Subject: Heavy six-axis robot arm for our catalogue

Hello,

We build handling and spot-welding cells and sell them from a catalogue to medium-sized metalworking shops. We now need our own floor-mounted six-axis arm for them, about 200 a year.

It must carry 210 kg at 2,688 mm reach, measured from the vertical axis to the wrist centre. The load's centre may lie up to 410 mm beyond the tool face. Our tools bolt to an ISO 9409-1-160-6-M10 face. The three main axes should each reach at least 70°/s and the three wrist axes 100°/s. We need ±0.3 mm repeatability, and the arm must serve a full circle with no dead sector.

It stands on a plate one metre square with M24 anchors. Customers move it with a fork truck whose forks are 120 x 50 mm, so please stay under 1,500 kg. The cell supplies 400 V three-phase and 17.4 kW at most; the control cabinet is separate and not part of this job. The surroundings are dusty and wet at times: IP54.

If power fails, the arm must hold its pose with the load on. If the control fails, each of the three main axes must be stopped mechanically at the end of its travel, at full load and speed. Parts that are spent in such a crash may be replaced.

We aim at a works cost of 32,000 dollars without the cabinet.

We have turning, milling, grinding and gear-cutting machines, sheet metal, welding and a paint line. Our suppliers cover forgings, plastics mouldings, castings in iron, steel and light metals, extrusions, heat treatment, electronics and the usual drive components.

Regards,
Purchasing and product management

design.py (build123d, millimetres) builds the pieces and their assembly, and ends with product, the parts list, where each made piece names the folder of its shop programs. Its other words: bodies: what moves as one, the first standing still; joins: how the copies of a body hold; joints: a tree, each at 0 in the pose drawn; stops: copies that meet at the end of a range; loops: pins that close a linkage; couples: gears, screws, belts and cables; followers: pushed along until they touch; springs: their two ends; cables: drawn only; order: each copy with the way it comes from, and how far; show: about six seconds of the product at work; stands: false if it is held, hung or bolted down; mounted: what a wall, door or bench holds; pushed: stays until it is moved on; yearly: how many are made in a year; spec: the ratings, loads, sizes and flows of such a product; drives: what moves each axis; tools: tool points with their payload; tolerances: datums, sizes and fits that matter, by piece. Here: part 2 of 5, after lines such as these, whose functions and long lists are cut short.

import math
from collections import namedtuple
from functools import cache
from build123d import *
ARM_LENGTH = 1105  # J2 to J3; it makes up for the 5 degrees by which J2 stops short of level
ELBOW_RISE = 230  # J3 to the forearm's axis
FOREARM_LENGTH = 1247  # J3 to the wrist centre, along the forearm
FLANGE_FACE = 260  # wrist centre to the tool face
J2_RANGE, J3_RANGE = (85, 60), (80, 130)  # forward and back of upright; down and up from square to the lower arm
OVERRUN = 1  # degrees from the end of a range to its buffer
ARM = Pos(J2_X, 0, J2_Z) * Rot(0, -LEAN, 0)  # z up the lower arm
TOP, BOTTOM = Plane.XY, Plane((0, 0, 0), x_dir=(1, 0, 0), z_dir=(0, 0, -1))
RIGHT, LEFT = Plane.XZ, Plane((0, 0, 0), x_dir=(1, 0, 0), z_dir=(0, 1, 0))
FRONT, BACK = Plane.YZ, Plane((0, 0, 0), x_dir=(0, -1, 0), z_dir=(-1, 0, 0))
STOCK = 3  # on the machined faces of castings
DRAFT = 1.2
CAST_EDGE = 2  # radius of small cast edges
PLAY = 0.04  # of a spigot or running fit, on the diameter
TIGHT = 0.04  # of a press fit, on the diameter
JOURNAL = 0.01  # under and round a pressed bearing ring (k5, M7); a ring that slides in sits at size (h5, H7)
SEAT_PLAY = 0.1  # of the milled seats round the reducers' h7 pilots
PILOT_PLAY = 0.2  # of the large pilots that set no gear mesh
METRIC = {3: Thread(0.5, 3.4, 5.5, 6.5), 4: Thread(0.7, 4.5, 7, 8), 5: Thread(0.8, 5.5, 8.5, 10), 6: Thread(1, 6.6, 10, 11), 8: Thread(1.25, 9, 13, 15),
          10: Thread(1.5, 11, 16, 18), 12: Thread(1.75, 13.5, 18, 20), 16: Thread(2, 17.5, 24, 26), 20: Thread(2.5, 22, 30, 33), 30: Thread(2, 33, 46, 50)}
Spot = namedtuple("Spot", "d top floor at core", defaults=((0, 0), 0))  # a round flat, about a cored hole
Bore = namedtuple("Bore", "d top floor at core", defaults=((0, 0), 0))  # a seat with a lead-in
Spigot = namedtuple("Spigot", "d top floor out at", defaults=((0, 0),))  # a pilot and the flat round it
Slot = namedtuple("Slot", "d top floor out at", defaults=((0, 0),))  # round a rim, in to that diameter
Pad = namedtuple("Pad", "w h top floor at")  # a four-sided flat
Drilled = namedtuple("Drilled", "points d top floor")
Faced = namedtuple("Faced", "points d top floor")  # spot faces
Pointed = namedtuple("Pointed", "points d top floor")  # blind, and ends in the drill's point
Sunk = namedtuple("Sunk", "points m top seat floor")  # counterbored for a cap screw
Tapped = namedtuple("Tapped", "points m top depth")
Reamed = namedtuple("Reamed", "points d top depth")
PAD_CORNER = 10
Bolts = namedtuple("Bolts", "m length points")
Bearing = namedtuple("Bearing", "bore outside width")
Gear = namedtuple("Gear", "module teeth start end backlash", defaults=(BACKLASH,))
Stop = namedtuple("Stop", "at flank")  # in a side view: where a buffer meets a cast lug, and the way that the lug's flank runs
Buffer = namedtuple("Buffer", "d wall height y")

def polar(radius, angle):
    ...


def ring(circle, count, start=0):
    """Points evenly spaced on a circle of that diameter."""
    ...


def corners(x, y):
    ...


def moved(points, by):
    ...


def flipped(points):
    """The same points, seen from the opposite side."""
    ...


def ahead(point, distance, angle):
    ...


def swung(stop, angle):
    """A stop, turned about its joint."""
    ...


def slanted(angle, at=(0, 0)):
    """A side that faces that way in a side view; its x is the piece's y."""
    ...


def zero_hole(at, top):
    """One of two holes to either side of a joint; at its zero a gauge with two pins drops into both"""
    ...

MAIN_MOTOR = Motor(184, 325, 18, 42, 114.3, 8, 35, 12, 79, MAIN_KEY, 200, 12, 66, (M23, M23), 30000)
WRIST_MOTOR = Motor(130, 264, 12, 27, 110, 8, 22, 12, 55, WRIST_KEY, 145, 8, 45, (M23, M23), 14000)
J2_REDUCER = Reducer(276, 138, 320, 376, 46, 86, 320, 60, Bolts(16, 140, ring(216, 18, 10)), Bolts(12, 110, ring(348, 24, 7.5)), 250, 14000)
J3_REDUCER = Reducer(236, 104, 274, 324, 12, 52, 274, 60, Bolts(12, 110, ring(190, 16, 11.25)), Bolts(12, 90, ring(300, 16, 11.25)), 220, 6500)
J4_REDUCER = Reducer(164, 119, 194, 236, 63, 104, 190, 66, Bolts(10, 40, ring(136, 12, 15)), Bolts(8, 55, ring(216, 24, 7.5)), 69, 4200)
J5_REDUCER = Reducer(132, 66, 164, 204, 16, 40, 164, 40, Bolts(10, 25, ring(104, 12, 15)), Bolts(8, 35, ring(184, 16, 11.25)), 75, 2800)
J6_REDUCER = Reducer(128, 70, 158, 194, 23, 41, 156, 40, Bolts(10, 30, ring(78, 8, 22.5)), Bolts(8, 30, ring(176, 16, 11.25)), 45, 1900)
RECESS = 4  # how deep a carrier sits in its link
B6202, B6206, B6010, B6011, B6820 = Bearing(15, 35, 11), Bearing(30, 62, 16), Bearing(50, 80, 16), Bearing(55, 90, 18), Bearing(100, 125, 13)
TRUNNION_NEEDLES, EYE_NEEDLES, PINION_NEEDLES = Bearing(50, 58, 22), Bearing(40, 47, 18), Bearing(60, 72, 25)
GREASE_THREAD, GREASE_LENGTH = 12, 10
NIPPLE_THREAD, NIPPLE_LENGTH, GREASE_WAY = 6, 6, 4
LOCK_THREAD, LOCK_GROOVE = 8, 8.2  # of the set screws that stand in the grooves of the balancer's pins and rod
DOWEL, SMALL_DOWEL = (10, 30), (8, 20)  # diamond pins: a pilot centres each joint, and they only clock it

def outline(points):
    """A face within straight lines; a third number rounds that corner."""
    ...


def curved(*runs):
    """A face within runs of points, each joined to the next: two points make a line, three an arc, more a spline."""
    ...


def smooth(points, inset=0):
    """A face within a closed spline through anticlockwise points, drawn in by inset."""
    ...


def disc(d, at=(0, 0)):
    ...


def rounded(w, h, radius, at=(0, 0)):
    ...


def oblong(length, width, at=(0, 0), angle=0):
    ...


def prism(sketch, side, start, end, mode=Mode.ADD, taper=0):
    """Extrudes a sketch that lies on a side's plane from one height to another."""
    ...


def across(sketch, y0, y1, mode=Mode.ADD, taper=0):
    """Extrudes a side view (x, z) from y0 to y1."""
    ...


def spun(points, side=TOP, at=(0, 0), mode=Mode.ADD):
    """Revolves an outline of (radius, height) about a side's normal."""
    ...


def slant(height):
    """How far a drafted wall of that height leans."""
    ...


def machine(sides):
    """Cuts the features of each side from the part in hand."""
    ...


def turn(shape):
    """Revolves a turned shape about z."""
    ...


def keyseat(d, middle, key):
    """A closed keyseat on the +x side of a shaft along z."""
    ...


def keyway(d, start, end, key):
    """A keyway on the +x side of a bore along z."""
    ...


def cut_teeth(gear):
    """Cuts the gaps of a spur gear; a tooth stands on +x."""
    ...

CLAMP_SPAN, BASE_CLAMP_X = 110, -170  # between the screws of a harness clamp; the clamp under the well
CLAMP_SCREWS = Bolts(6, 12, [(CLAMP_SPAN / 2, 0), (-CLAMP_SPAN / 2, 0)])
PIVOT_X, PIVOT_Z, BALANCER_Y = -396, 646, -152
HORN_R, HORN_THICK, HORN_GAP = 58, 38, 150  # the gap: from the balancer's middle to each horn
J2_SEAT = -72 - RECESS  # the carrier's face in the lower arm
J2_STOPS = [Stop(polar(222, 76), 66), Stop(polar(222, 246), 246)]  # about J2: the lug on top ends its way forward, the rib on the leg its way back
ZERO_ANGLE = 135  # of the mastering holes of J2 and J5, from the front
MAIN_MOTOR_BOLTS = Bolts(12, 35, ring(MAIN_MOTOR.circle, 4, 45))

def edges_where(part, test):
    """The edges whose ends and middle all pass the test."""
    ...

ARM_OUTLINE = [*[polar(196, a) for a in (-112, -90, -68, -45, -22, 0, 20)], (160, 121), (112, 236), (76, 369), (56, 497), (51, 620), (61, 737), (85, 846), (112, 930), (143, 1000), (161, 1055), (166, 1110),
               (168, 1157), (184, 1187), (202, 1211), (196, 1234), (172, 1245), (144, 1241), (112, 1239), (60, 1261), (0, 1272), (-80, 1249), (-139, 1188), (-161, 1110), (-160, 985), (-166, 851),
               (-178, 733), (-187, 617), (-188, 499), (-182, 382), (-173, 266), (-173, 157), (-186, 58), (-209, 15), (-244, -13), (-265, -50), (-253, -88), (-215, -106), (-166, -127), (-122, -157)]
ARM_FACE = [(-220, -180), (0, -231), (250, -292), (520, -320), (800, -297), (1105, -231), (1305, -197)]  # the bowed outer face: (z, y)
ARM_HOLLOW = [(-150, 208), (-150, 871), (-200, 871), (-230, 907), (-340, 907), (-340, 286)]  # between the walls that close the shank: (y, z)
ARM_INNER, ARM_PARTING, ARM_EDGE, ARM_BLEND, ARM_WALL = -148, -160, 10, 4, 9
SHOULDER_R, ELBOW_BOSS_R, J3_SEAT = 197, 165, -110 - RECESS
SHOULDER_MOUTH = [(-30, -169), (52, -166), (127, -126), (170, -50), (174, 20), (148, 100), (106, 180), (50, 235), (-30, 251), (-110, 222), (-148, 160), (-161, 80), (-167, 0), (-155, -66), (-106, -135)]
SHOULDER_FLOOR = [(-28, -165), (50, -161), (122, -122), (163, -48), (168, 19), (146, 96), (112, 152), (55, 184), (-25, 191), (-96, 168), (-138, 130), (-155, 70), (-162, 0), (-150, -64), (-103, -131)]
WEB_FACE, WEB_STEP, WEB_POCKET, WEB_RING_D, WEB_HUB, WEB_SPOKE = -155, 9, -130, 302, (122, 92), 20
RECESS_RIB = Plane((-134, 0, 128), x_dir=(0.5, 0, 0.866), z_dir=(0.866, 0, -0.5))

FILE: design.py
ELBOW_MOUTH = [(-40, 925), (35, 939), (80, 985), (118, 1047), (147, 1110), (134, 1185), (80, 1240), (0, 1256), (-80, 1227), (-128, 1165), (-139, 1085), (-130, 1005), (-100, 947)]
ELBOW_FLOOR = -178
ARM_SEAT_POCKETS = [(170, -116), (150, -159)]  # inside the bolt circles: diameter and floor
ARM_SEAT_GROOVES = [(148, 183, -108), (127, 152, -138)]  # round the seats: both radii and the floor
ARM_PADS, ARM_PAD_SIZE = [(-55, 332, -328, 12), (-52, 812, -316, -3)], (104, 50)  # x, z, top, angle
LIFTING_EYE, LIFTING_EYE_D = (171, 1219), 22
CRANK = (-218, -55)  # the rod pin
LOBE_R, LOBE_FACE, LOBE_BACK, CLEVIS_GAP = 47, -205, -112, 48
ROD_PIN_D = (44, 36)  # in the near and the far cheek of the clevis
LOBE_MIDDLE, ROD_PIN_SHOULDER = (LOBE_FACE + BALANCER_Y - CLEVIS_GAP / 2) / 2, BALANCER_Y + CLEVIS_GAP / 2 + 1
ARM_WINDOWS, ARM_WINDOW_SIZE, ARM_COVER_SIZE, ARM_COVER_SEAT = [(-50, 350), (-66, 760)], (110, 70), (116, 156), ARM_INNER - 3
ARM_COVER_SCREWS = Bolts(5, 10, corners(47, 67))
ARM_EARTH_AT, ARM_EARTH_SEAT = (-55, 462), ARM_INNER - 1
ELBOW_STOPS, STOP_BLOCK = [(103, 60), (17, 14)], [(172, 13), (232, 28)]  # angle and root of the elbow's two blocks, and one flank of a block
BLOCK_STOP = Stop((210, 22.5), 14)
BLOCK_BUTTRESS, BLOCK_BUTTRESS_Y = [(160, -80), (228, -26, 10), (228, 20, 4), (160, 10)], (-90, -10)  # behind the first block
# Each lug on the arm carries two buffers: cups of mild steel, which bear four times the loaded arm's weight unharmed, and fold up in a crash. At full speed with
# payload, rotor and falling weight J2 brings 4.4 kJ and J3 2.5 kJ; their cups take 4.5 kJ (265 kN over 17 mm) and 2.8 kJ (150 kN over 19 mm)
Lug = namedtuple("Lug", "stops buffer z root tip reach")  # the stops as they lie when they are met; from y, to y, and how far the lug reaches in and out from its buffers
ARM_LUGS = {2: Lug([swung(J2_STOPS[0], J2_RANGE[0] + OVERRUN), swung(J2_STOPS[1], -J2_RANGE[1] - OVERRUN)], Buffer(40, 5.5, 29, -90), 0, -124, -70, (-36, 48)),
            3: Lug([swung(BLOCK_STOP, ELBOW_STOPS[0][0] + J3_RANGE[1] + OVERRUN), swung(Stop(*flipped([BLOCK_STOP.at]), -BLOCK_STOP.flank), ELBOW_STOPS[1][0] - J3_RANGE[0] - OVERRUN)],
                   Buffer(40, 4, 30, -125), ARM_LENGTH, ARM_INNER - 1, -104, (-52, 22))}
BUFFER_FLOOR, BUFFER_SCREW = 2, Bolts(6, 10, [(0, 0)])
LUG_WEB = [(-170, -30), (-256, -42), (-275, 0, 80), (-269, 72, 60), (-220, 166, 8), (-145, 115)]  # ties the J2 lug to the clevis and the shoulder
LUG_STAY = [(-249, 40), (-249, 70), (-207, 148, 4), (-222, 156, 4), (-266, 72), (-266, 40)]  # a rib on that web, which holds the lug's outer end and passes over the turntable's lug


def buffer_feet(lug):
    """(where it stands, the way it points, the way its face runs) of each buffer, about the joint."""
    return [(ahead(stop.at, -lug.buffer.height, stop.flank + way), stop.flank + way, stop.flank) for stop, way in zip(lug.stops, (-90, 90))]


def buffer_seats(lug):
    """The lug's two drafted faces, each with its origin under a buffer."""
    return [Plane((x, lug.buffer.y, lug.z + z), z_dir=(polar(1, facing)[0], slant(1), polar(1, facing)[1])) for (x, z), facing, _ in buffer_feet(lug)]


def lug_outline(lug):
    first, second = [[ahead(ahead(foot, slant(lug.buffer.y - lug.root), facing), along, flank) for along in lug.reach] for foot, facing, flank in buffer_feet(lug)]
    return outline(moved(first + second[::-1], (0, lug.z)))


# A long, shallow dent in the back passes the balancer's barrel and cap with the arm right back and its buffer folded up; a thick wall makes up for it
CAP_RELIEF, CAP_RELIEF_Y = [(-240, 120), (-182, 120), (-114, 272, 150), (-186, 770), (-240, 770)], (-258, -296)
CAP_RELIEF_WALL, CAP_RELIEF_LIP = 2 * ARM_WALL, 6  # behind the dent, and between it and the bowed face
ZERO_MARK = (-22, 170)
ARM_SIDES = [
    (LEFT, [Bore(J2_REDUCER.hub + SEAT_PLAY, J2_SEAT + RECESS, J2_SEAT, core=ARM_SEAT_POCKETS[0][0]), Bore(J3_REDUCER.hub + SEAT_PLAY, J3_SEAT + RECESS, J3_SEAT, (0, -ARM_LENGTH), ARM_SEAT_POCKETS[1][0]),
            *[Pad(ARM_COVER_SIZE[0] + 2, ARM_COVER_SIZE[1] + 2, ARM_INNER + 1, ARM_COVER_SEAT, at) for at in flipped(ARM_WINDOWS)],
            Spot(36, ARM_INNER + 1, ARM_EARTH_SEAT, *flipped([ARM_EARTH_AT]))]),
    (RIGHT, [Spot(2 * LOBE_R - 8, 232, -LOBE_FACE, CRANK), Bore(ROD_PIN_D[0], -LOBE_FACE, -ROD_PIN_SHOULDER, CRANK),
             Bore(ROD_PIN_D[1], -ROD_PIN_SHOULDER, -LOBE_BACK - 1, CRANK), Reamed([ZERO_MARK], 8, -WEB_FACE, 12)]),
]
ARM_JIG = [
    (LEFT, [Tapped(J2_REDUCER.hub_bolts.points, 16, J2_SEAT, 28), Tapped(moved(J3_REDUCER.hub_bolts.points, (0, -ARM_LENGTH)), 12, J3_SEAT, 27),
            Tapped(flipped([p for at in ARM_WINDOWS for p in moved(ARM_COVER_SCREWS.points, at)]), 5, ARM_COVER_SEAT, 10),
            Tapped(flipped([ARM_EARTH_AT]), 5, ARM_EARTH_SEAT, ARM_WALL + 1), Drilled(flipped([LIFTING_EYE]), LIFTING_EYE_D, ARM_INNER, -225)]),
    (RIGHT, [Tapped(moved([(16, 0), (-16, 0)], ZERO_MARK), 5, -WEB_FACE, 10)]),
    (slanted(180, CRANK), [Tapped([(LOBE_MIDDLE, 0)], LOCK_THREAD, LOBE_R + 2, LOBE_R - ROD_PIN_D[0] / 2 + 5)]),
    (slanted(ZERO_ANGLE), [zero_hole((-120, 0), SHOULDER_R + 1)]), (slanted(180, (0, ARM_LENGTH)), [zero_hole((-125, 0), ELBOW_BOSS_R + 1)]),
    *[(seat, [Tapped([(0, 0)], BUFFER_SCREW.m, 0, BUFFER_SCREW.length - BUFFER_FLOOR + 2)]) for lug in ARM_LUGS.values() for seat in buffer_seats(lug)],
]


def beyond_arm_face(inset=0):
    """All that lies outside the bowed face, moved in by inset."""
    line = [(y + inset, z) for z, y in ARM_FACE]
    with BuildPart() as beyond:
        prism(curved(line, [(-420, line[-1][1]), (-420, line[0][1])]), FRONT, -400, 400)
    return beyond.part

@cache
def arm_body():
    with BuildPart() as arm:
        loft([RIGHT.offset(-ARM_INNER) * smooth(ARM_OUTLINE), RIGHT.offset(340) * smooth(ARM_OUTLINE, slant(340 + ARM_INNER))], ruled=True)
        add(beyond_arm_face(), mode=Mode.SUBTRACT)
        fillet(edges_where(arm.part, lambda p: p.Y < ARM_PARTING - 5), ARM_EDGE)
        fillet(edges_where(arm.part, lambda p: p.Y > ARM_INNER - 0.01), ARM_EDGE)
        for radius, seat, z in ((SHOULDER_R, J2_SEAT, 0), (ELBOW_BOSS_R, J3_SEAT, ARM_LENGTH)):
            face = seat + RECESS
            spun([(0, -174), (radius - 7, -174), (radius + 0.8, ARM_PARTING), (radius + 0.8 - slant(face - ARM_PARTING), face, 3), (0, face)], LEFT, (0, -z))
        for (d, floor), seat, z in zip(ARM_SEAT_POCKETS, (J2_SEAT, J3_SEAT), (0, ARM_LENGTH)):
            spun([(0, floor), (d / 2 - 3, floor, 12), (d / 2, seat + RECESS + 1), (0, seat + RECESS + 1)], LEFT, (0, -z), Mode.SUBTRACT)
        for (near, far, floor), seat, z in zip(ARM_SEAT_GROOVES, (J2_SEAT, J3_SEAT), (0, ARM_LENGTH)):
            spun([(near, seat + RECESS + 1), (near + 2, floor, 8), (far - 2, floor, 8), (far, seat + RECESS + 1)], LEFT, (0, -z), Mode.SUBTRACT)
        with BuildSketch() as lobe:
            add(disc(2 * LOBE_R + 1, CRANK))
            add(outline([(CRANK[0], CRANK[1] + 44), (CRANK[0] + 6, CRANK[1] - 44), (-130, -122), (-160, 20)]))
        across(lobe.sketch, ARM_PARTING, LOBE_BACK, taper=DRAFT)
        for lug in ARM_LUGS.values():
            across(lug_outline(lug), lug.root, lug.tip, taper=DRAFT)
        across(outline(LUG_WEB) - disc(2 * SHOULDER_R - 10), ARM_LUGS[2].root, LOBE_BACK, taper=DRAFT)
        across(outline(LUG_STAY), ARM_LUGS[2].root, ARM_LUGS[2].tip, taper=DRAFT)
        for x, z, top, angle in ARM_PADS:
            across(oblong(*ARM_PAD_SIZE, (x, z), angle), top, -270, taper=-6)
            fillet(edges_where(arm.part, lambda p: abs(p.Y - top) < 0.01), CAST_EDGE)
        # the recess over the shoulder, with its ring, hub and three spokes
        loft([RIGHT.offset(-WEB_FACE) * smooth(SHOULDER_FLOOR), RIGHT.offset(WEB_STEP - WEB_FACE) * smooth(SHOULDER_FLOOR, -0.5), RIGHT.offset(300) * smooth(SHOULDER_MOUTH)], ruled=True, mode=Mode.SUBTRACT)
        with BuildSketch() as pockets:
            Circle(WEB_RING_D / 2)
            Circle(WEB_HUB[0] / 2, mode=Mode.SUBTRACT)
            with PolarLocations(WEB_RING_D / 4 + 10, 3, 90):
                Rectangle(WEB_RING_D / 2, WEB_SPOKE, mode=Mode.SUBTRACT)
            fillet(pockets.vertices(), 6)
            Circle(WEB_HUB[1] / 2)
        across(pockets.sketch, WEB_FACE - 0.5, WEB_POCKET, Mode.SUBTRACT, taper=5)
        fillet(edges_where(arm.part, lambda p: abs(p.Y - WEB_FACE) < 0.01 and math.hypot(p.X, p.Z) < WEB_RING_D / 2 + 1), CAST_EDGE)
        with BuildPart() as rib:
            prism(outline([(0, -WEB_FACE - 2), (0, -WEB_FACE + 12), (118, 268), (130, 268), (130, -WEB_FACE - 2)]), RECESS_RIB, -6, 6)
            fillet(rib.edges().sort_by(SortBy.LENGTH)[-2:], ARM_BLEND)
        # the recess over the elbow
        loft([RIGHT.offset(-y) * smooth(ELBOW_MOUTH, inset) for y, inset in ((ELBOW_FLOOR, 12), (ELBOW_FLOOR - 4, 5), (ELBOW_FLOOR - 12, 2), (-290, -2))], ruled=True, mode=Mode.SUBTRACT)
        # both recesses and both pads blend into the bowed face
        bowed = arm.faces().filter_by(GeomType.EXTRUSION).sort_by(SortBy.AREA)[-1]
        fillet([edge for wire in bowed.inner_wires() for edge in wire.edges()], ARM_BLEND)
    return arm.part


def cap_relief(wall=0):
    """The dent in the arm's back, which runs out toward the bowed face; wall: how much metal lies round it."""
    full, none = CAP_RELIEF_Y
    with BuildPart() as dent:
        loft([RIGHT.offset(-y) * Pos(wall + min(y - full, 0), -wall / 2) * outline(CAP_RELIEF) for y in (ARM_INNER + 1, full, none - wall)], ruled=True)
        if not wall:
            add(beyond_arm_face(CAP_RELIEF_LIP), mode=Mode.SUBTRACT)
    return dent.part


@cache
def arm_rooms():
    """The hollow of the shank with its two windows, the gap of the clevis, and the dent in the back."""
    with BuildPart() as hollow:
        across(smooth(ARM_OUTLINE[:18] + ARM_OUTLINE[25:39], ARM_WALL + 3), -330, ARM_INNER - ARM_WALL)
        prism(outline(ARM_HOLLOW), FRONT, -300, 300, Mode.INTERSECT)
        add([beyond_arm_face(ARM_WALL), cap_relief(CAP_RELIEF_WALL)], mode=Mode.SUBTRACT)
        for x, z in ARM_WINDOWS:
            across(rounded(ARM_COVER_SIZE[0] + 8, ARM_COVER_SIZE[1] + 8, PAD_CORNER, (x, z)), ARM_INNER, ARM_COVER_SEAT - 16, Mode.SUBTRACT)
            across(oblong(*ARM_WINDOW_SIZE, (x, z), 90), ARM_COVER_SEAT - 20, ARM_INNER + 1)
    with BuildPart() as gap:
        across(outline([(-290, -190), (-110, -190), (-110, -100), (-170, 0), (-198, 34), (-290, 34)]) - disc(364), BALANCER_Y - CLEVIS_GAP / 2, BALANCER_Y + CLEVIS_GAP / 2)
        across(disc(2 * SHOULDER_R + 4) & outline([(-175, -190), (-100, -190), (-100, -95), (-175, -115)]), -200, -100, Mode.SUBTRACT)
    return hollow.part, gap.part, cap_relief()


@cache
def arm_casting():
    with BuildPart() as arm:
        add(arm_body())
        for room in arm_rooms():
            add(room, mode=Mode.SUBTRACT)
    return arm.part


def make_lower_arm():
    with BuildPart() as arm:
        add(arm_casting())
        machine(ARM_SIDES + ARM_JIG)
    return arm.part


# ---------------------------------------------------------------- elbow housing (x along the forearm, z toward its axis)
ELBOW_R, ELBOW_NEAR, ELBOW_EDGE, J3_MOTOR_SEAT, HOOD_END = 187, -100, 10, 22, 130
BOX_BACK, BOX_FRONT, FOREARM_SEAT, FOREARM_FLANGE_D, FOREARM_PILOT = 122, 256, 259, 268, 172
# The pairs grow from back to front, so that each pinion passes the gears behind its own with 2 to spare
WRIST_MODULE, WRIST_PINION_TEETH, WRIST_RATIO = 2, {4: 41, 5: 38, 6: 35}, 2
WRIST_GEAR_TEETH = {j: WRIST_RATIO * teeth for j, teeth in WRIST_PINION_TEETH.items()}
WRIST_MOTOR_ANGLES = {4: 131, 5: -22, 6: 60}  # about the forearm's axis, from +y
WRIST_MOTORS = {j: polar(WRIST_MODULE * (WRIST_PINION_TEETH[j] + WRIST_GEAR_TEETH[j]) / 2, a) for j, a in WRIST_MOTOR_ANGLES.items()}
BOX_SIDE, BOX_TOP = -146, 388
BOX_SECTION = [(BOX_SIDE, BOX_TOP, 5), (BOX_SIDE, 252, 5), (ELBOW_NEAR, 206, 60), (ELBOW_NEAR, 170), (-88, 140), (-88, 114), (173, 114, 8), (173, 256, 8), (143, 300, 30), (143, BOX_TOP, 5)]
BOX_ROOM, PINION_ROOM_END = (140, 232), {4: 232, 5: 200, 6: 194}
BOX_PADS, BOX_PAD_SIZE, BOX_PAD_TOP = [(192, 352), (190, 303)], (70, 16), BOX_SIDE - 5
HOOD_FLOOR, ZERO_SLIT_ANGLE = J3_MOTOR_SEAT - 1, -55
ELBOW_STOP_TOP, BOX_EDGE, BOX_HOLE_AT = -142, 4, (-124, 374)
HUB_POCKET = (40, 127)  # in the box's back wall, for the J6 gear's hub
FOREARM_DOWEL_AT = (118, 0)
ELBOW_CLAMP_X, ELBOW_CLAMP_Y = -192, -36
WRIST_MOTOR_BOLTS = Bolts(8, 25, ring(WRIST_MOTOR.circle, 4, 45))
FOREARM_BOLTS = Bolts(10, 40, ring(236, 16, 11.25))
J3_CASE_SEAT = J3_SEAT + J3_REDUCER.end
J3_CASE_HEAD = J3_CASE_SEAT + 71
ELBOW_CLAMP_HOLES = [(-ELBOW_CLAMP_Y, z) for z, _ in CLAMP_SCREWS.points]
J3_GREASE_AT, BOX_GREASE_AT = [(-122, 0), (122, 0)], (190, 0)
BOX_DRAIN_AT, BOX_DRAIN_SEAT, BOX_SUMP = (82, 113), 248, (170, 190)
ELBOW_SIDES = [
    (RIGHT, [Bore(J3_REDUCER.flange + 4, -ELBOW_NEAR, -J3_CASE_SEAT, core=J3_REDUCER.pilot - 8),
             Bore(J3_REDUCER.pilot + SEAT_PLAY, -J3_CASE_SEAT, -J3_SEAT - J3_REDUCER.length - 3, core=J3_REDUCER.pilot - 8),
             Tapped([(x + dx, z) for x, z in BOX_PADS for dx in (25, -25)], 5, -BOX_PAD_TOP, 10)]),
    (LEFT, [Pad(MAIN_MOTOR.square + 10, MAIN_MOTOR.square + 10, J3_MOTOR_SEAT + STOCK, J3_MOTOR_SEAT, (0, 0)),
            Bore(MAIN_MOTOR.pilot + PLAY, J3_MOTOR_SEAT, J3_MOTOR_SEAT - 24, core=MAIN_MOTOR.pilot - 8),
            Tapped(MAIN_MOTOR_BOLTS.points, 12, J3_MOTOR_SEAT, 28),
            Sunk(J3_REDUCER.case_bolts.points, 12, HOOD_FLOOR, J3_CASE_HEAD, J3_CASE_SEAT - 1),
            Tapped(J3_GREASE_AT, GREASE_THREAD, HOOD_FLOOR, 32)]),
    (BACK, [*[Pad(WRIST_MOTOR.square + 2, WRIST_MOTOR.square + 2, STOCK - BOX_BACK, -BOX_BACK, (-y, ELBOW_RISE + z)) for y, z in WRIST_MOTORS.values()],
            *[Bore(WRIST_MOTOR.pilot + PLAY, -BOX_BACK, -BOX_ROOM[0] - 1, (-y, ELBOW_RISE + z), WRIST_MOTOR.pilot - 8) for y, z in WRIST_MOTORS.values()],
            Tapped([p for y, z in WRIST_MOTORS.values() for p in moved(WRIST_MOTOR_BOLTS.points, (-y, ELBOW_RISE + z))], 8, -BOX_BACK, 22),
            Tapped(ELBOW_CLAMP_HOLES, 6, -ELBOW_CLAMP_X, 14)]),
    (FRONT, [Spot(FOREARM_FLANGE_D + 6, FOREARM_SEAT + STOCK, FOREARM_SEAT, (0, ELBOW_RISE), FOREARM_PILOT - 8),
             Bore(FOREARM_PILOT, FOREARM_SEAT, BOX_ROOM[1] - 1, (0, ELBOW_RISE), FOREARM_PILOT - 8),
             Tapped(moved(FOREARM_BOLTS.points, (0, ELBOW_RISE)), 10, FOREARM_SEAT, 22), Reamed(moved([FOREARM_DOWEL_AT], (0, ELBOW_RISE)), SMALL_DOWEL[0], FOREARM_SEAT, SMALL_DOWEL[1] / 2)]),
]
ELBOW_JIG = [(TOP, [Tapped([BOX_GREASE_AT], GREASE_THREAD, BOX_TOP, 73)]), (slanted(180), [zero_hole((-75, 0), ELBOW_R)]),
             (FRONT, [Pointed([BOX_DRAIN_AT], 17, BOX_FRONT, BOX_DRAIN_SEAT + 2), Tapped([BOX_DRAIN_AT], GREASE_THREAD, BOX_DRAIN_SEAT + 2, BOX_DRAIN_SEAT + 6 - BOX_SUMP[1]), Tapped([BOX_HOLE_AT], 5, BOX_FRONT, 10)])]


@cache
def elbow_casting():
    side_view = curved([polar(ELBOW_R, a) for a in (50, 195, 315)], [polar(ELBOW_R, 315), (239, 25), (BOX_FRONT - 1, 130)], [(BOX_FRONT - 1, 200), (BOX_BACK + 4, 200)])
    with BuildPart() as box:
        prism(outline(BOX_SECTION), FRONT, BOX_BACK - STOCK, BOX_FRONT)
        fillet(box.edges().group_by(Axis.X)[-1], BOX_EDGE)
    with BuildPart() as elbow:
        across(side_view, ELBOW_NEAR, HOOD_END)
        fillet(elbow.edges().group_by(Axis.Y)[0], ELBOW_EDGE)
        # the hood round the J3 motor runs out toward the underside
        prism(outline([(-19, -196), (HOOD_END + 1, -73), (HOOD_END + 1, -196)]), FRONT, -250, 300, Mode.SUBTRACT)
        with BuildSketch() as pocket:
            add(outline([(-220, -220), (20, -220), (20, -150), (120, -117), (188, -40, 150), (226, 40, 150), (226, 114), (BOX_BACK - STOCK, 114), (BOX_BACK - STOCK, 220), (-220, 220)]))
            Circle(ELBOW_R - 19)
        across(pocket.sketch, HOOD_FLOOR, HOOD_END + 2, Mode.SUBTRACT)
        across(rounded(MAIN_MOTOR.square + 2, MAIN_MOTOR.square + 2, 14), HOOD_FLOOR - 1, J3_MOTOR_SEAT + STOCK)
        # gear box of the wrist drives, seat of the forearm, pads and stop blocks
        add(box.part)
        prism(disc(34, BOX_DRAIN_AT), FRONT, BOX_SUMP[0] - 10, 230)
        prism(outline([(190, 180), (BOX_FRONT + 1, 134), (BOX_FRONT + 1, 180)]), TOP, 100, 400, Mode.SUBTRACT)
        across(Rot(0, 0, ZERO_SLIT_ANGLE) * rounded(30, 4, 1, (ELBOW_R + 4, 0)), -15, 60, Mode.SUBTRACT)
        collar = FOREARM_FLANGE_D / 2 - 1
        spun([(0, 200), (-ELBOW_NEAR - 2, 200), (-ELBOW_NEAR - 2, 236, 24), (collar, 243, 3), (collar, FOREARM_SEAT + STOCK), (0, FOREARM_SEAT + STOCK)], FRONT, (0, ELBOW_RISE))
        for at in BOX_PADS:
            across(oblong(*BOX_PAD_SIZE, at), BOX_SIDE + 1, BOX_PAD_TOP)
            fillet(elbow.edges(Select.NEW), 2 * CAST_EDGE)
        for angle, root in ELBOW_STOPS:
            across(Rot(0, 0, angle) * outline([(x, -z, 4) for x, z in STOP_BLOCK] + [(x, z, 4) for x, z in STOP_BLOCK[::-1]]), ELBOW_NEAR + root, ELBOW_STOP_TOP)
        across(Rot(0, 0, ELBOW_STOPS[0][0]) * outline(BLOCK_BUTTRESS), *BLOCK_BUTTRESS_Y)
        prism(rounded(34, CLAMP_SPAN + 30, 8, (-ELBOW_CLAMP_Y, 0)), BACK, 160, -ELBOW_CLAMP_X)
        # cored: the reducer's room, a pocket under the gear box, and the gear room with its sump
        room_r, wide, pilot_r = J3_REDUCER.pilot / 2 - STOCK, J3_REDUCER.flange / 2 + 2 - STOCK, MAIN_MOTOR.pilot / 2 - STOCK
        spun([(0, ELBOW_NEAR - 1), (wide, ELBOW_NEAR - 1), (wide, J3_CASE_SEAT - STOCK), (room_r, J3_CASE_SEAT - STOCK), (room_r, -1, 5), (pilot_r, -1), (pilot_r, 30), (0, 30)], LEFT, mode=Mode.SUBTRACT)
        across(outline([(172, -40, 6), (210, 0), (228, 60), (228, 122, 8), (128, 122, 8), (168, 62)]), ELBOW_NEAR + 14, J3_MOTOR_SEAT + 2, Mode.SUBTRACT)
        prism(disc(FOREARM_PILOT + 8, (0, ELBOW_RISE)), FRONT, *BOX_ROOM, Mode.SUBTRACT)
        prism(disc(HUB_POCKET[0], (0, ELBOW_RISE)), FRONT, HUB_POCKET[1], BOX_ROOM[0] + 1, Mode.SUBTRACT)
        prism(oblong(46, 16, ahead(BOX_DRAIN_AT, 15, 90), 90), FRONT, *BOX_SUMP, Mode.SUBTRACT)
        for axis, (y, z) in WRIST_MOTORS.items():
            prism(disc(WRIST_MOTOR.pilot + 2, (y, ELBOW_RISE + z)), FRONT, BOX_ROOM[0], PINION_ROOM_END[axis], Mode.SUBTRACT)
        prism(disc(FOREARM_PILOT - 2 * STOCK, (0, ELBOW_RISE)), FRONT, BOX_ROOM[1] - 1, 270, Mode.SUBTRACT)
        for y, z in WRIST_MOTORS.values():
            prism(disc(WRIST_MOTOR.pilot - 2 * STOCK, (y, ELBOW_RISE + z)), FRONT, 110, BOX_ROOM[0] + 1, Mode.SUBTRACT)
    return elbow.part


def make_elbow_housing():
    with BuildPart() as elbow:
        add(elbow_casting())
        machine(ELBOW_SIDES + ELBOW_JIG)
    return elbow.part


# ---------------------------------------------------------------- forearm (x along its axis, from J3)
FOREARM_ROOT, FOREARM_FLANGE, FOREARM_R, FOREARM_WALL = FOREARM_SEAT - 8, 294, 81, 10
J4_SEAT = 985  # the J4 carrier's face
FOREARM_END = J4_SEAT - J4_REDUCER.end
FOREARM_BOSSES, FOREARM_BOSS_TOP = (403, 666), 113
J4_BEARING_AT = 255
RETAINER_SCREWS, RETAINER_WASHER = Bolts(5, 12, ring(91, 3)), Bearing(5.3, 15, 1.2)  # they hold that bearing, and with it the three shafts, in its seat
FOREARM_HEAD, FOREARM_SLOT = FOREARM_SEAT + 21, 4  # the groove round the flange goes in far enough to face the screws' seats
J4_GREASE_AT, J4_GREASE_SEAT = (848, 0), 112  # inlet below; the outlet above
J4_SHAFT_SEAL, BULKHEAD = Bearing(50, 72, 10), (826, 839)  # keep the J4 reducer's grease out of the tube
FOREARM_SIDES = [
    (BACK, [Spot(FOREARM_PILOT + 14, STOCK - FOREARM_ROOT, -FOREARM_ROOT, core=B6010.outside - 10), Spigot(FOREARM_PILOT - PLAY, -FOREARM_ROOT, -FOREARM_SEAT, FOREARM_FLANGE_D + 10),
            Spot(110, -FOREARM_ROOT, -J4_BEARING_AT, core=B6010.outside - 10), Tapped(RETAINER_SCREWS.points, 5, -J4_BEARING_AT, 13),
            Bore(B6010.outside, -J4_BEARING_AT, -J4_BEARING_AT - B6010.width, core=B6010.outside - 10), Slot(214, -FOREARM_HEAD, -FOREARM_HEAD - FOREARM_SLOT, FOREARM_FLANGE_D + 2),
            Drilled(FOREARM_BOLTS.points, METRIC[10].clear, -FOREARM_SEAT, -FOREARM_HEAD - 2), Reamed([(-FOREARM_DOWEL_AT[0], 0)], SMALL_DOWEL[0], -FOREARM_SEAT, SMALL_DOWEL[1] / 2 + 1)]),
    (FRONT, [Spot(J4_REDUCER.flange + 10, FOREARM_END + STOCK, FOREARM_END, core=J4_REDUCER.pilot - 10), Bore(J4_REDUCER.pilot + SEAT_PLAY, FOREARM_END, FOREARM_END - 18, core=J4_REDUCER.pilot - 10),
             Bore(J4_SHAFT_SEAL.outside, BULKHEAD[1], BULKHEAD[1] - J4_SHAFT_SEAL.width, core=J4_SHAFT_SEAL.outside - 8), Tapped(J4_REDUCER.case_bolts.points, 8, FOREARM_END, 18)]),
]
FOREARM_JIG = [
    (TOP, [Tapped([(x, 0) for x in FOREARM_BOSSES], 8, FOREARM_BOSS_TOP, 16)]),
    *[(side, [Pointed([J4_GREASE_AT], 18, J4_REDUCER.flange / 2 + 1, J4_GREASE_SEAT + 2), Tapped([J4_GREASE_AT], GREASE_THREAD, J4_GREASE_SEAT + 2, 28)]) for side in (BOTTOM, TOP)],
    (LEFT, [zero_hole((FOREARM_END - 12, 0), J4_REDUCER.flange / 2)]),
]


@cache
def forearm_body():
    rim, end_r, root, seat, end = FOREARM_FLANGE_D / 2, J4_REDUCER.flange / 2, FOREARM_ROOT - STOCK, FOREARM_SEAT - STOCK, FOREARM_END + STOCK
    pilot_r = FOREARM_PILOT / 2 + STOCK
    section = curved([(0, root)], [(pilot_r, root)], [(pilot_r, seat)], [(rim, seat)], [(rim, FOREARM_FLANGE - 4), (rim - 1.2, FOREARM_FLANGE - 1.2), (rim - 4, FOREARM_FLANGE)],
                     [(108, FOREARM_FLANGE + 1), (88, 326), (FOREARM_R, 368)], [(FOREARM_R, 715), (91, 783), (end_r, 842)], [(end_r, end)], [(0, end)])
    with BuildPart() as forearm:
        spun(section, FRONT)
        for x in FOREARM_BOSSES:
            spun([(0, FOREARM_R - 8), (17, FOREARM_R - 8), (15, FOREARM_BOSS_TOP - 3), (12, FOREARM_BOSS_TOP), (0, FOREARM_BOSS_TOP)], TOP, (x, 0))
    return forearm.part


@cache
def forearm_room():
    bore, mouth, seat = FOREARM_R - FOREARM_WALL, J4_REDUCER.pilot / 2 - STOCK, B6010.outside / 2 - 4
    neck = J4_SHAFT_SEAL.outside / 2 - STOCK
    with BuildPart() as room:
        spun([(0, FOREARM_ROOT - 70), (seat, FOREARM_ROOT - 70), (seat, 280), (bore, 284, 12), (bore, 730, 150), (mouth + 4, BULKHEAD[0], 8), (neck, BULKHEAD[0]),
              (neck, BULKHEAD[1]), (mouth, BULKHEAD[1], 3), (mouth, FOREARM_END + 80), (0, FOREARM_END + 80)], FRONT)
    return room.part


@cache
def forearm_casting():
    with BuildPart() as forearm:
        add(forearm_body())
        add(forearm_room(), mode=Mode.SUBTRACT)
        machine([(FRONT, [Drilled(FOREARM_BOLTS.points, 21, FOREARM_FLANGE + 4, FOREARM_HEAD + FOREARM_SLOT / 2)])])  # cored pockets for the bolts that let the tube be machined apart from the elbow
    return forearm.part


def make_forearm():
    with BuildPart() as forearm:
        add(forearm_casting())
        machine(FOREARM_SIDES + FOREARM_JIG)
    return forearm.part


# ---------------------------------------------------------------- wrist body (about the wrist centre, y on the J5 axis)
DRUM_D, DRUM_START, DRUM_END = 222, 938, 1018
WRIST_FOOT, WRIST_FLANGE, NECK_R, NECK_FLAT, HEAD_R, HEAD_SIDE = DRUM_END - FOREARM_LENGTH, 20, 75, 58, 62, -78
NECK_EDGE, WRIST_BLEND = 12, 8
J5_SEAT = 128  # the J5 carrier's face
J5_CASE_SEAT = J5_SEAT - J5_REDUCER.end
WRIST_BOLTS, WRIST_HEAD, WRIST_SLOT = Bolts(8, 25, ring(192, 12, 15)), WRIST_FOOT + 12, 3  # a slot round the flange faces the screws' seats
WRIST_DOWEL_AT = (76, 0)
# The cartridge is screwed into the body on a shim, which sets the mesh of the J5 mitre pinion; its pilot centres the body on the drum, and touches nothing with its end
CARTRIDGE_FLANGE, CARTRIDGE_D, CARTRIDGE_PILOT, CARTRIDGE_SHIM, CARTRIDGE_GAP, HOLDER_D = (126, 10), 96, 6, 1, 1, 56
CARTRIDGE_SEAT, CARTRIDGE_SCREWS = WRIST_FOOT + CARTRIDGE_GAP + CARTRIDGE_FLANGE[1] + CARTRIDGE_SHIM, Bolts(5, 16, ring(109, 6, 30))
TRUNNION_SCREWS = Bolts(5, 16, ring(72, 6, 30))
WRIST_BOSS, J5_OUTLET_AT, J5_OUTLET_SEAT = (-109, 21, -80), (0, 9), HEAD_R - 0.5  # inlet and outlet of J5's grease
WRIST_SIDES = [
    (BACK, [Spot(DRUM_D + 8, STOCK - WRIST_FOOT, -WRIST_FOOT, core=CARTRIDGE_D - 8), Bore(CARTRIDGE_FLANGE[0] + 1, -WRIST_FOOT, -CARTRIDGE_SEAT, core=CARTRIDGE_D - 8),
            Bore(CARTRIDGE_D + PLAY, -CARTRIDGE_SEAT, -WRIST_FOOT - 57, core=CARTRIDGE_D - 8), Tapped(CARTRIDGE_SCREWS.points, 5, -CARTRIDGE_SEAT, 13), Slot(172, -WRIST_HEAD, -WRIST_HEAD - WRIST_SLOT, DRUM_D + 2),
            Drilled(WRIST_BOLTS.points, METRIC[8].clear, -WRIST_FOOT, -WRIST_HEAD - 1.5), Reamed([(-WRIST_DOWEL_AT[0], 0)], SMALL_DOWEL[0], -WRIST_FOOT, SMALL_DOWEL[1] / 2 + 1)]),
    (LEFT, [Spot(J5_REDUCER.flange + 8, J5_CASE_SEAT + STOCK, J5_CASE_SEAT, core=J5_REDUCER.pilot - 8), Bore(J5_REDUCER.pilot + SEAT_PLAY, J5_CASE_SEAT, J5_SEAT - J5_REDUCER.length - 1, core=104),
            Tapped(J5_REDUCER.case_bolts.points, 8, J5_CASE_SEAT, 14)]),
    (RIGHT, [Spot(2 * HEAD_R + 4, STOCK - HEAD_SIDE, -HEAD_SIDE, core=HOLDER_D - 8), Bore(HOLDER_D + PLAY, -HEAD_SIDE, 39, core=HOLDER_D - 8), Tapped(TRUNNION_SCREWS.points, 5, -HEAD_SIDE, 12),
             Tapped([WRIST_BOSS[:2]], GREASE_THREAD, -WRIST_BOSS[2], 44)]),
]
WRIST_JIG = [(BOTTOM, [Tapped([J5_OUTLET_AT], GREASE_THREAD, HEAD_R, 14)]), (slanted(ZERO_ANGLE), [zero_hole((J5_CASE_SEAT - 7, 0), J5_REDUCER.flange / 2)])]


def dome(grow=0):
    """Section (radius, y) of the head and the round housing of the J5 reducer."""
    r = J5_REDUCER.flange / 2 + grow
    return [(HEAD_R + grow, 34 - grow, 16), (86 + grow, 48 - grow, 30), (r, 68 - grow, 16)]


@cache
def wrist_casting():
    with BuildPart() as wrist:
        flange = WRIST_FOOT + WRIST_FLANGE
        spun([(0, flange - 1), (NECK_R, flange - 1), (NECK_R, -50, 40), (40, -5), (0, -5)], FRONT)
        across(outline([(-240, -90), (-200, -90), (-174, -NECK_FLAT, 30), (20, -NECK_FLAT), (20, NECK_FLAT), (-174, NECK_FLAT, 30), (-200, 90), (-240, 90)]), -90, 90, Mode.INTERSECT)
        fillet([edge for edge in wrist.edges(Select.NEW) if (edge @ 0.5).X > flange + 1], NECK_EDGE)
        spun([(0, 58), (22, 58), (12, -WRIST_BOSS[2], 2), (0, -WRIST_BOSS[2])], RIGHT, WRIST_BOSS[:2])
        fillet(wrist.edges(Select.NEW), WRIST_BLEND)
        spun([(0, HEAD_SIDE - STOCK), (HEAD_R, HEAD_SIDE - STOCK), *dome(), (J5_REDUCER.flange / 2, J5_CASE_SEAT + STOCK), (0, J5_CASE_SEAT + STOCK)], LEFT)
        fillet(wrist.edges(Select.NEW), WRIST_BLEND)
        spun([(0, WRIST_FOOT - STOCK), (DRUM_D / 2, WRIST_FOOT - STOCK), (DRUM_D / 2, flange, 2), (NECK_R + 9, flange), (NECK_R + 2, flange + 4), (NECK_R - 2, flange + 14), (0, flange + 14)], FRONT)
        machine([(FRONT, [Drilled(WRIST_BOLTS.points, 18, flange + 1, WRIST_HEAD + WRIST_SLOT / 2)])])  # cored pockets for the bolts to the drum
        # cored: the neck and the gear room
        spun([(0, WRIST_FOOT - 5), (CARTRIDGE_D / 2 - STOCK, WRIST_FOOT - 5), (CARTRIDGE_D / 2 - STOCK, WRIST_FOOT + 53), (49.5, WRIST_FOOT + 56), (49.5, -34), (40, -25), (0, -25)], FRONT, mode=Mode.SUBTRACT)
        floor, pilot_r = J5_SEAT - J5_REDUCER.length - 1 + STOCK, J5_REDUCER.pilot / 2 - STOCK
        spun([(0, HEAD_SIDE - 5), (HOLDER_D / 2 - STOCK, HEAD_SIDE - 5), (HOLDER_D / 2 - STOCK, -40), (52, -40, 8), (52, floor), (pilot_r, floor), (pilot_r, 100), (0, 100)], LEFT, mode=Mode.SUBTRACT)
    return wrist.part


def make_wrist_body():
    with BuildPart() as wrist:
        add(wrist_casting())
        machine(WRIST_SIDES + WRIST_JIG)
    return wrist.part


# ---------------------------------------------------------------- tilt housing and its cover (x toward the flange)
TILT_RANGE = 125
SIDE_INNER, SIDE_FLOOR, SIDE_FACE, COVER_FACE = -82, -121, -158, -167
SIDE_OUTLINE = [(-73, -72, 69), (189, -62, 48), (189, 62, 48), (-73, 72, 69)]
SIDE_GEAR = Gear(2, 29, 12, 30)
IDLER_X = SIDE_GEAR.module * SIDE_GEAR.teeth
BEVEL_X = 2 * IDLER_X
HOLDER_TIP = -50  # where the cross shafts' holders end
J6_SEAT = FLANGE_FACE - 32
J6_CASE_SEAT = J6_SEAT - J6_REDUCER.end
BLOCK_R, CHEEK_R, CHEEK_OUTER = 98, 95, 150
SIDE_BLEND, CHEEK_PIPS = 16, (193, 215)
COVER_SCREWS = Bolts(5, 12, [(x, way * z) for x, z in ((-43, 47), (60, 59), (165, 44)) for way in (1, -1)])
HOLDER_SCREWS = Bolts(4, 14, ring(72, 4, 45))
HOLDER_FLANGE, IDLER_SPIGOT = (82, 6), 14

CHEEK_INNER, HUB_SEAT, HUB_D, HUB_FLANGE = J5_SEAT + 2, CHEEK_OUTER - 9, 142, (180, 14)  # a turned hub in the far cheek takes the J5 carrier
HUB_CIRCLE, HUB_DOWEL = 160, (10, 24)
HUB_SCREWS, HUB_DOWELS = Bolts(8, 25, ring(HUB_CIRCLE, 12)), ring(HUB_CIRCLE, 4, 15)
# Once the trunnion's bearing has centred the housing, the hub is screwed tight and the dowels' holes are reamed through both; the dowels alone carry J5's brake torque,
# at 145 MPa. Hub and housing are each drawn and made with these holes at size
HUB_FLOAT = 0.4
TILT_GREASE_AT, TILT_GREASE_SEAT = (148, 0), BLOCK_R - 5  # J6's grease goes in here and through the open bearings to the side gears
SIDE_OUTLET_AT, SIDE_OUTLET_SEAT = (20, -139), 67
TILT_SIDES = [
    (RIGHT, [Pad(290, 170, STOCK - SIDE_FACE, -SIDE_FACE, (58, 0)), Pad(150, 60, STOCK - SIDE_FLOOR, -SIDE_FLOOR, (IDLER_X, 0)), Spot(HOLDER_FLANGE[0] + 4, STOCK - SIDE_FLOOR, -SIDE_FLOOR, (BEVEL_X, 0), HOLDER_D - 8),
             Bore(B6011.outside - JOURNAL, STOCK - SIDE_FLOOR, -SIDE_INNER - 1, core=B6011.outside - 8), Bore(HOLDER_D + PLAY, -SIDE_FLOOR, -HOLDER_TIP - 1, (BEVEL_X, 0), HOLDER_D - 8),
             Reamed([(IDLER_X, 0)], IDLER_SPIGOT, -SIDE_FLOOR, 6), Tapped([(IDLER_X, 0)], 8, -SIDE_FLOOR - 8, 18),
             Tapped(moved(HOLDER_SCREWS.points, (BEVEL_X, 0)), 4, -SIDE_FLOOR, 11), Tapped(COVER_SCREWS.points, 5, -SIDE_FACE, 12)]),
    (LEFT, [Spot(HUB_FLANGE[0] + 1, CHEEK_OUTER + 1, HUB_SEAT, core=HUB_D - 8), Bore(HUB_D + HUB_FLOAT, HUB_SEAT, CHEEK_INNER - 1, core=HUB_D - 8), Tapped(HUB_SCREWS.points, 8, HUB_SEAT, HUB_SEAT - CHEEK_INNER + 3),
            Reamed(HUB_DOWELS, HUB_DOWEL[0], HUB_SEAT, HUB_SEAT - CHEEK_INNER + 1)]),
    (FRONT, [Spot(2 * BLOCK_R + 2, J6_CASE_SEAT + STOCK, J6_CASE_SEAT, core=J6_REDUCER.pilot - 8), Bore(J6_REDUCER.pilot + SEAT_PLAY, J6_CASE_SEAT, J6_SEAT - J6_REDUCER.length - 2, core=56),
             Tapped(J6_REDUCER.case_bolts.points, 8, J6_CASE_SEAT, 15)]),
]
TILT_JIG = [(TOP, [Pointed([TILT_GREASE_AT], 15, BLOCK_R + 1, TILT_GREASE_SEAT + 2), Tapped([TILT_GREASE_AT], GREASE_THREAD, TILT_GREASE_SEAT + 2, 72),
                   Tapped([SIDE_OUTLET_AT], GREASE_THREAD, SIDE_OUTLET_SEAT + 2, 22), zero_hole((J6_CASE_SEAT - 12, 0), BLOCK_R)]),
            (slanted(ZERO_ANGLE), [zero_hole(((CHEEK_INNER + HUB_SEAT) / 2, 0), CHEEK_R)])]


@cache
def tilt_casting():
    clear, rise = NECK_FLAT + 3, math.radians(180 - TILT_RANGE)
    crest, front = (clear + 110 * math.cos(rise)) / math.sin(rise), J6_CASE_SEAT + STOCK
    with BuildPart() as tilt:
        # the block that holds the J6 reducer, blended into the side gears' housing; its back is sloped to pass the neck
        prism(disc(2 * BLOCK_R), FRONT, 60, front + 2 * SIDE_BLEND)
        across(outline(SIDE_OUTLINE), SIDE_INNER / 2, SIDE_FACE - STOCK)
        fillet([edge for edge in tilt.edges(Select.NEW) if (edge @ 0.5).X > 61], SIDE_BLEND)
        prism(disc(300), FRONT, front, front + 50, Mode.SUBTRACT)
        across(outline([(clear / math.sin(rise), 0), (crest, 110), (-100, 110), (-100, -110), (crest, -110)]), SIDE_INNER, 110, Mode.SUBTRACT)
        # the far cheek and its bridge
        cheek = curved([polar(CHEEK_R, a) for a in (78, 180, 282)], [(160, -52), (160, 52)])
        with BuildPart() as bridge:
            across(cheek, NECK_R + 3, CHEEK_OUTER)
            across(outline([(-100, -100), (88, -100), (88, 100), (-100, 100)]), NECK_R, CHEEK_INNER, Mode.SUBTRACT)
            prism(outline([(-100, 50), (165, 50), (165, CHEEK_OUTER + 5, 62), (-100, CHEEK_OUTER + 5)]), TOP, -100, 100, Mode.INTERSECT)
        spun([(0, SIDE_INNER), (HEAD_R + 4, SIDE_INNER), *dome(5), (J5_REDUCER.flange / 2 + 5, CHEEK_INNER, 6), (0, CHEEK_INNER)], LEFT, mode=Mode.SUBTRACT)
        for angle in CHEEK_PIPS:
            spun([(0, CHEEK_R - 2), (6, CHEEK_R - 2), (4, CHEEK_R + 4, 2), (0, CHEEK_R + 4)], slanted(angle), (CHEEK_OUTER - 7, 0))
        # cored: the room of the side gears, four bores, and the room of the mitre gears
        across(oblong(BEVEL_X + 108, 102, (IDLER_X, 0)), SIDE_FLOOR - STOCK, SIDE_FACE - 5, Mode.SUBTRACT)
        across(disc(HUB_D - 2 * STOCK), CHEEK_INNER - 1, CHEEK_OUTER + 1, Mode.SUBTRACT)
        across(disc(B6011.outside - 2 * STOCK), SIDE_INNER + 1, SIDE_FACE, Mode.SUBTRACT)
        across(disc(HOLDER_D - 2 * STOCK, (BEVEL_X, 0)), HOLDER_TIP + 1, SIDE_FACE, Mode.SUBTRACT)
        across(outline([(BEVEL_X - 29, -29, 28.5), (170, -29), (170, 29), (BEVEL_X - 29, 29, 28.5)]), HOLDER_TIP, 31, Mode.SUBTRACT)
        prism(disc(J6_REDUCER.pilot - 2 * STOCK), FRONT, J6_SEAT - J6_REDUCER.length + 1, 200, Mode.SUBTRACT)
    return tilt.part


def make_tilt_housing():
    with BuildPart() as tilt:
        add(tilt_casting())
        machine(TILT_SIDES + TILT_JIG)
    return tilt.part


COVER_HEAD = 4 - SIDE_FACE
COVER_POCKET = Spot(32, SIDE_FACE, SIDE_FACE - 3, (IDLER_X, 0))  # over the idler screw's head
COVER_SIDES = [(LEFT, [Pad(290, 170, SIDE_FACE + 2, SIDE_FACE, (58, 0)), COVER_POCKET]),
               (RIGHT, [Sunk(COVER_SCREWS.points, 5, -COVER_FACE, COVER_HEAD, -SIDE_FACE - 1)])]


def cover_casting():
    with BuildPart() as cover:
        across(outline(SIDE_OUTLINE), SIDE_FACE + 2, COVER_FACE, taper=DRAFT)
        fillet(cover.edges().group_by(Axis.Y)[0], 4)
    return cover.part


def make_wrist_cover():
    with BuildPart() as cover:
        add(cover_casting())
        machine(COVER_SIDES)
    return cover.part


# ---------------------------------------------------------------- balancer (about its pivot, x toward the rod pin)
ROD_PIN = (ARM * Pos(CRANK[0], BALANCER_Y, CRANK[1])).position
PIVOT = Vector(PIVOT_X, BALANCER_Y, PIVOT_Z)
ROD_REACH = (ROD_PIN - PIVOT).length
BALANCER = Pos(PIVOT) * Rot(0, math.degrees(math.asin((PIVOT.Z - ROD_PIN.Z) / ROD_REACH)), 0)
BARREL_R, BARREL_BORE, BARREL_BACK, BARREL_FRONT, CAP_FRONT = 128, 236, -285, 340, 365
CAP_SQUARE, CAP_CHAMFER, BARREL_FLANGE, FLANGE_BLEND, CAP_PILOT = 276, 32, 44, 30, (240, 6)
BARREL_PADS, BARREL_PAD_SIZE, BARREL_PAD_TOP = [(-150, 1), (190, 1), (-62, -1)], (72, 104), 133  # x, side
TRUNNION_BOSS, TRUNNION_FACE = 96, HORN_GAP - 3
THRUST_WASHER, TRUNNION_FLOOR = Bearing(32, 54, 1.5), TRUNNION_FACE - 24  # under each pivot pin's end: they hold the barrel off the horns
JACK_HOLE, BACK_BOSS, BACK_COVER_D = 44, (104, 26), 100  # a jack, screwed on in the cover's place, holds the rod while the pins go in; the boss stops the piston nut
BACK_COVER_SCREWS = Bolts(8, 12, ring(76, 4, 45))
CAP_SCREWS, CAP_HEAD = Bolts(10, 35, corners(121, 88) + corners(88, 121)), CAP_FRONT - 11
GLAND_D, GLAND_BODY, GLAND_SEAT = 144, 68, CAP_FRONT - 15
OUTER_PILOT, INNER_PILOT = (171, 12), (115, 12)  # steps on cap and piston, which centre the ends of the two springs
OUTER_SEAT = BARREL_FRONT - CAP_PILOT[1]
INNER_SEAT = OUTER_SEAT - OUTER_PILOT[1]
CAP_BACK = INNER_SEAT - INNER_PILOT[1]
GLAND_SCREWS = Bolts(6, 20, ring(84, 4, 45))
BARREL_SIDES = [
    (FRONT, [Pad(CAP_SQUARE + 24, CAP_SQUARE + 24, BARREL_FRONT + STOCK + 3, BARREL_FRONT, (0, 0)), Bore(CAP_PILOT[0], BARREL_FRONT, BARREL_FRONT - CAP_PILOT[1] - 2, core=BARREL_BORE - 2),
             Tapped(CAP_SCREWS.points, 10, BARREL_FRONT, 26)]),
    *[(side, [Spot(TRUNNION_BOSS + 6, TRUNNION_FACE + STOCK + 1, TRUNNION_FACE), Bore(TRUNNION_NEEDLES.outside - TIGHT, TRUNNION_FACE, TRUNNION_FLOOR + 1),
              Spot(THRUST_WASHER.outside + PILOT_PLAY, TRUNNION_FLOOR + 1, TRUNNION_FLOOR)]) for side in (RIGHT, LEFT)],
    (BACK, [Spot(BACK_COVER_D + 6, STOCK - BARREL_BACK, -BARREL_BACK, core=JACK_HOLE), Tapped(BACK_COVER_SCREWS.points, 8, -BARREL_BACK, 15)]),
]
CAP_SIDES = [
    (BACK, [Spigot(INNER_PILOT[0], -CAP_BACK, -INNER_SEAT, OUTER_PILOT[0] + 12), Spigot(OUTER_PILOT[0], -INNER_SEAT, -OUTER_SEAT, CAP_PILOT[0] + 12),
            Spigot(CAP_PILOT[0] - PILOT_PLAY, -OUTER_SEAT, -BARREL_FRONT, 380)]),
    (FRONT, [Bore(GLAND_D + 1, CAP_FRONT, GLAND_SEAT, core=GLAND_BODY - 8), Bore(GLAND_BODY + PLAY, GLAND_SEAT, CAP_BACK - 1, core=GLAND_BODY - 8),
             Sunk(CAP_SCREWS.points, 10, CAP_FRONT, CAP_HEAD, BARREL_FRONT - 1), Tapped(GLAND_SCREWS.points, 6, GLAND_SEAT, 14)]),
]


def cap_outline(lean=0):
    """The square with cut corners; lean draws its top and bottom in."""
    a, b = CAP_SQUARE / 2, CAP_SQUARE / 2 - CAP_CHAMFER
    half = [(b - lean, -a), (a - lean, -b), *([(a + 0.5, 0)] if lean else []), (a - lean, b), (b - lean, a)]
    return outline(half + [(-x, -y) for x, y in half])


@cache
def barrel_body():
    with BuildPart() as barrel:
        front, neck = BARREL_FRONT + STOCK, BARREL_FRONT - BARREL_FLANGE
        spun([(0, BARREL_BACK - 3), (BARREL_R, BARREL_BACK, 10), (BARREL_R, neck - 6, FLANGE_BLEND), (180, neck + 2), (180, front + 5), (0, front + 5)], FRONT)
        prism(cap_outline(slant(CAP_SQUARE / 2 - CAP_CHAMFER) - 0.5), FRONT, BARREL_BACK - 10, front + 5, Mode.INTERSECT)
        across(outline([(front, -150), (front + 3, 0), (front, 150), (front + 10, 150), (front + 10, -150)]), -150, 150, Mode.SUBTRACT)
        for side in (RIGHT, LEFT):
            spun([(0, BARREL_R - 20), (TRUNNION_BOSS / 2 + 4, BARREL_R - 20), (TRUNNION_BOSS / 2, TRUNNION_FACE + STOCK - 1), (0, TRUNNION_FACE + STOCK + 0.2)], side)
        for x, way in BARREL_PADS:
            prism(rounded(*BARREL_PAD_SIZE, 6, (x, 0)), TOP, way * BARREL_PAD_TOP, way * 105, taper=-3)
            fillet(barrel.edges(Select.NEW), 2 * CAST_EDGE)
    return barrel.part


@cache
def barrel_room():
    with BuildPart() as room:
        spun([(0, BARREL_BACK - 70), (JACK_HOLE / 2, BARREL_BACK - 70), (JACK_HOLE / 2, BARREL_BACK + BACK_BOSS[1]), (BACK_BOSS[0] / 2, BARREL_BACK + BACK_BOSS[1]),
              (BACK_BOSS[0] / 2 + 12, BARREL_BACK + 14), (BARREL_BORE / 2, BARREL_BACK + 14, 6), (BARREL_BORE / 2, BARREL_FRONT + 90), (0, BARREL_FRONT + 90)], FRONT)
        wall = BARREL_R - BARREL_BORE / 2
        for x, way in BARREL_PADS:  # cored from behind to the barrel's wall
            prism(rounded(*[size - 2 * wall for size in BARREL_PAD_SIZE], 6, (x, 0)), TOP, way * (BARREL_PAD_TOP - wall), way * 100, taper=-3)
            fillet(edges_where(room.part, lambda p: abs(p.Z - way * (BARREL_PAD_TOP - wall)) < 0.01 and abs(p.X - x) < BARREL_PAD_SIZE[0] / 2), 2 * CAST_EDGE)
    return room.part


def barrel_casting():
    return barrel_body() - barrel_room()


def make_balancer_barrel():
    with BuildPart() as barrel:
        add(barrel_casting())
        machine(BARREL_SIDES)
    return barrel.part


def cap_casting():
    steps = [(d / 2 + more, x) for d, start, end in ((CAP_PILOT[0], BARREL_FRONT - 2, OUTER_SEAT - 2), (OUTER_PILOT[0], OUTER_SEAT - STOCK, INNER_SEAT - 2), (INNER_PILOT[0], INNER_SEAT - STOCK, CAP_BACK))
             for more, x in ((STOCK + 1, start), (STOCK, end))]
    with BuildPart() as cap:
        prism(cap_outline(), FRONT, BARREL_FRONT - STOCK, CAP_FRONT, taper=DRAFT)
        spun([(0, steps[0][1]), *steps, (0, CAP_BACK)], FRONT)
        spun([(0, 300), (GLAND_BODY / 2 - STOCK, 300), (GLAND_BODY / 2 - STOCK - 1, BARREL_FRONT - STOCK), (GLAND_BODY / 2 - STOCK, 370), (0, 370)], FRONT, mode=Mode.SUBTRACT)
    return cap.part


def make_balancer_cap():
    with BuildPart() as cap:
        add(cap_casting())
        machine(CAP_SIDES)
    return cap.part


EYE_D, EYE_WIDTH, EYE_NECK, EYE_LENGTH, EYE_THREAD, ROD_D, ROD_THREAD = 80, 44, 50, 100, 48, 45, 30
EYE_LOCK_AT, EYE_NIPPLE_SEAT = 39, EYE_D / 2 - 4  # the set screw, from the eye's neck; the grease nipple, between the two bearings
EYE_NEEDLES_AT = 3  # each bearing, from the middle
EYE_SIDES = [
    (RIGHT, [Spot(EYE_D - 4, EYE_WIDTH / 2 + STOCK, EYE_WIDTH / 2, core=EYE_NEEDLES.outside - 8), Bore(EYE_NEEDLES.outside - TIGHT, EYE_WIDTH / 2, -EYE_WIDTH / 2 - 1, core=EYE_NEEDLES.outside - 8)]),
    (BACK, [Spot(EYE_NECK + 8, EYE_LENGTH + STOCK, EYE_LENGTH), Tapped([(0, 0)], ROD_THREAD, EYE_LENGTH, EYE_THREAD)]),
    (TOP, [Faced([(0, 0)], 12, EYE_D / 2 + 1, EYE_NIPPLE_SEAT), Tapped([(0, 0)], NIPPLE_THREAD, EYE_NIPPLE_SEAT, EYE_NIPPLE_SEAT - EYE_NEEDLES.outside / 2 + 2)]),
    (LEFT, [Tapped([(EYE_LOCK_AT - EYE_LENGTH, 0)], LOCK_THREAD, EYE_NECK / 2, 14)]),
]


def eye_casting():
    half, bore = EYE_WIDTH / 2, EYE_NEEDLES.outside / 2 - STOCK
    with BuildPart() as eye:
        # the neck's waist enters the clevis with the arm right back
        spun([(0, -EYE_LENGTH - STOCK), (EYE_NECK / 2, -EYE_LENGTH - STOCK + 1), (EYE_NECK / 2, -78), (ROD_D / 2, -70), (ROD_D / 2, -52), (half - 1, -44), (half - 1, -30), (0, -30)], FRONT)
        spun([(bore + 1, -half), (EYE_D / 2 - 0.5, -half, 2), (EYE_D / 2, 0), (EYE_D / 2 - 0.5, half - 1), (EYE_D / 2 - 5, half), (EYE_D / 2 - 6, half + 2), (bore + 1, half + 2), (bore, 0)], RIGHT)
    return eye.part


def make_rod_eye():
    with BuildPart() as eye:
        add(eye_casting())
        machine(EYE_SIDES)
    return eye.part


def stack(*steps, start=0):
    """Steps of (diameter, from, to) out of (diameter, length)."""
    ends = [start + sum(length for _, length in steps[:k]) for k in range(len(steps) + 1)]
    return tuple((d, ends[k], ends[k + 1]) for k, (d, _) in enumerate(steps))


def length_of(shape):
    return shape.outside[-1][2]


def turned_piece(shape, keyseats=(), sides=()):
    with BuildPart() as piece:
        turn(shape)
        for seat in keyseats:
            keyseat(*seat)
        machine(sides)
    return piece.part


def gear_piece(shape, gear, keyed=None, sides=(), keyseats=()):
    with BuildPart() as piece:
        add(turned_piece(shape, keyseats))
        cut_teeth(gear)
        if keyed:
            keyway(*keyed)
        machine(sides)
    return piece.part


# ---------------------------------------------------------------- balancer: gland, rod, piston, springs, pins
# The barrel's bore is too deep to be machined for a piston band, so a tube in the gland holds a second bush far back, and the piston touches nothing
GLAND_LENGTH, GLAND_FLANGE, BUSH_D, BUSH_LENGTH, WIPER = 96, 16, 55, 40, Bearing(ROD_D, 55, 7)
GUIDE_D, GUIDE_BORE, GUIDE_LENGTH, GUIDE_SPIGOT = 65, 48, 260, 40
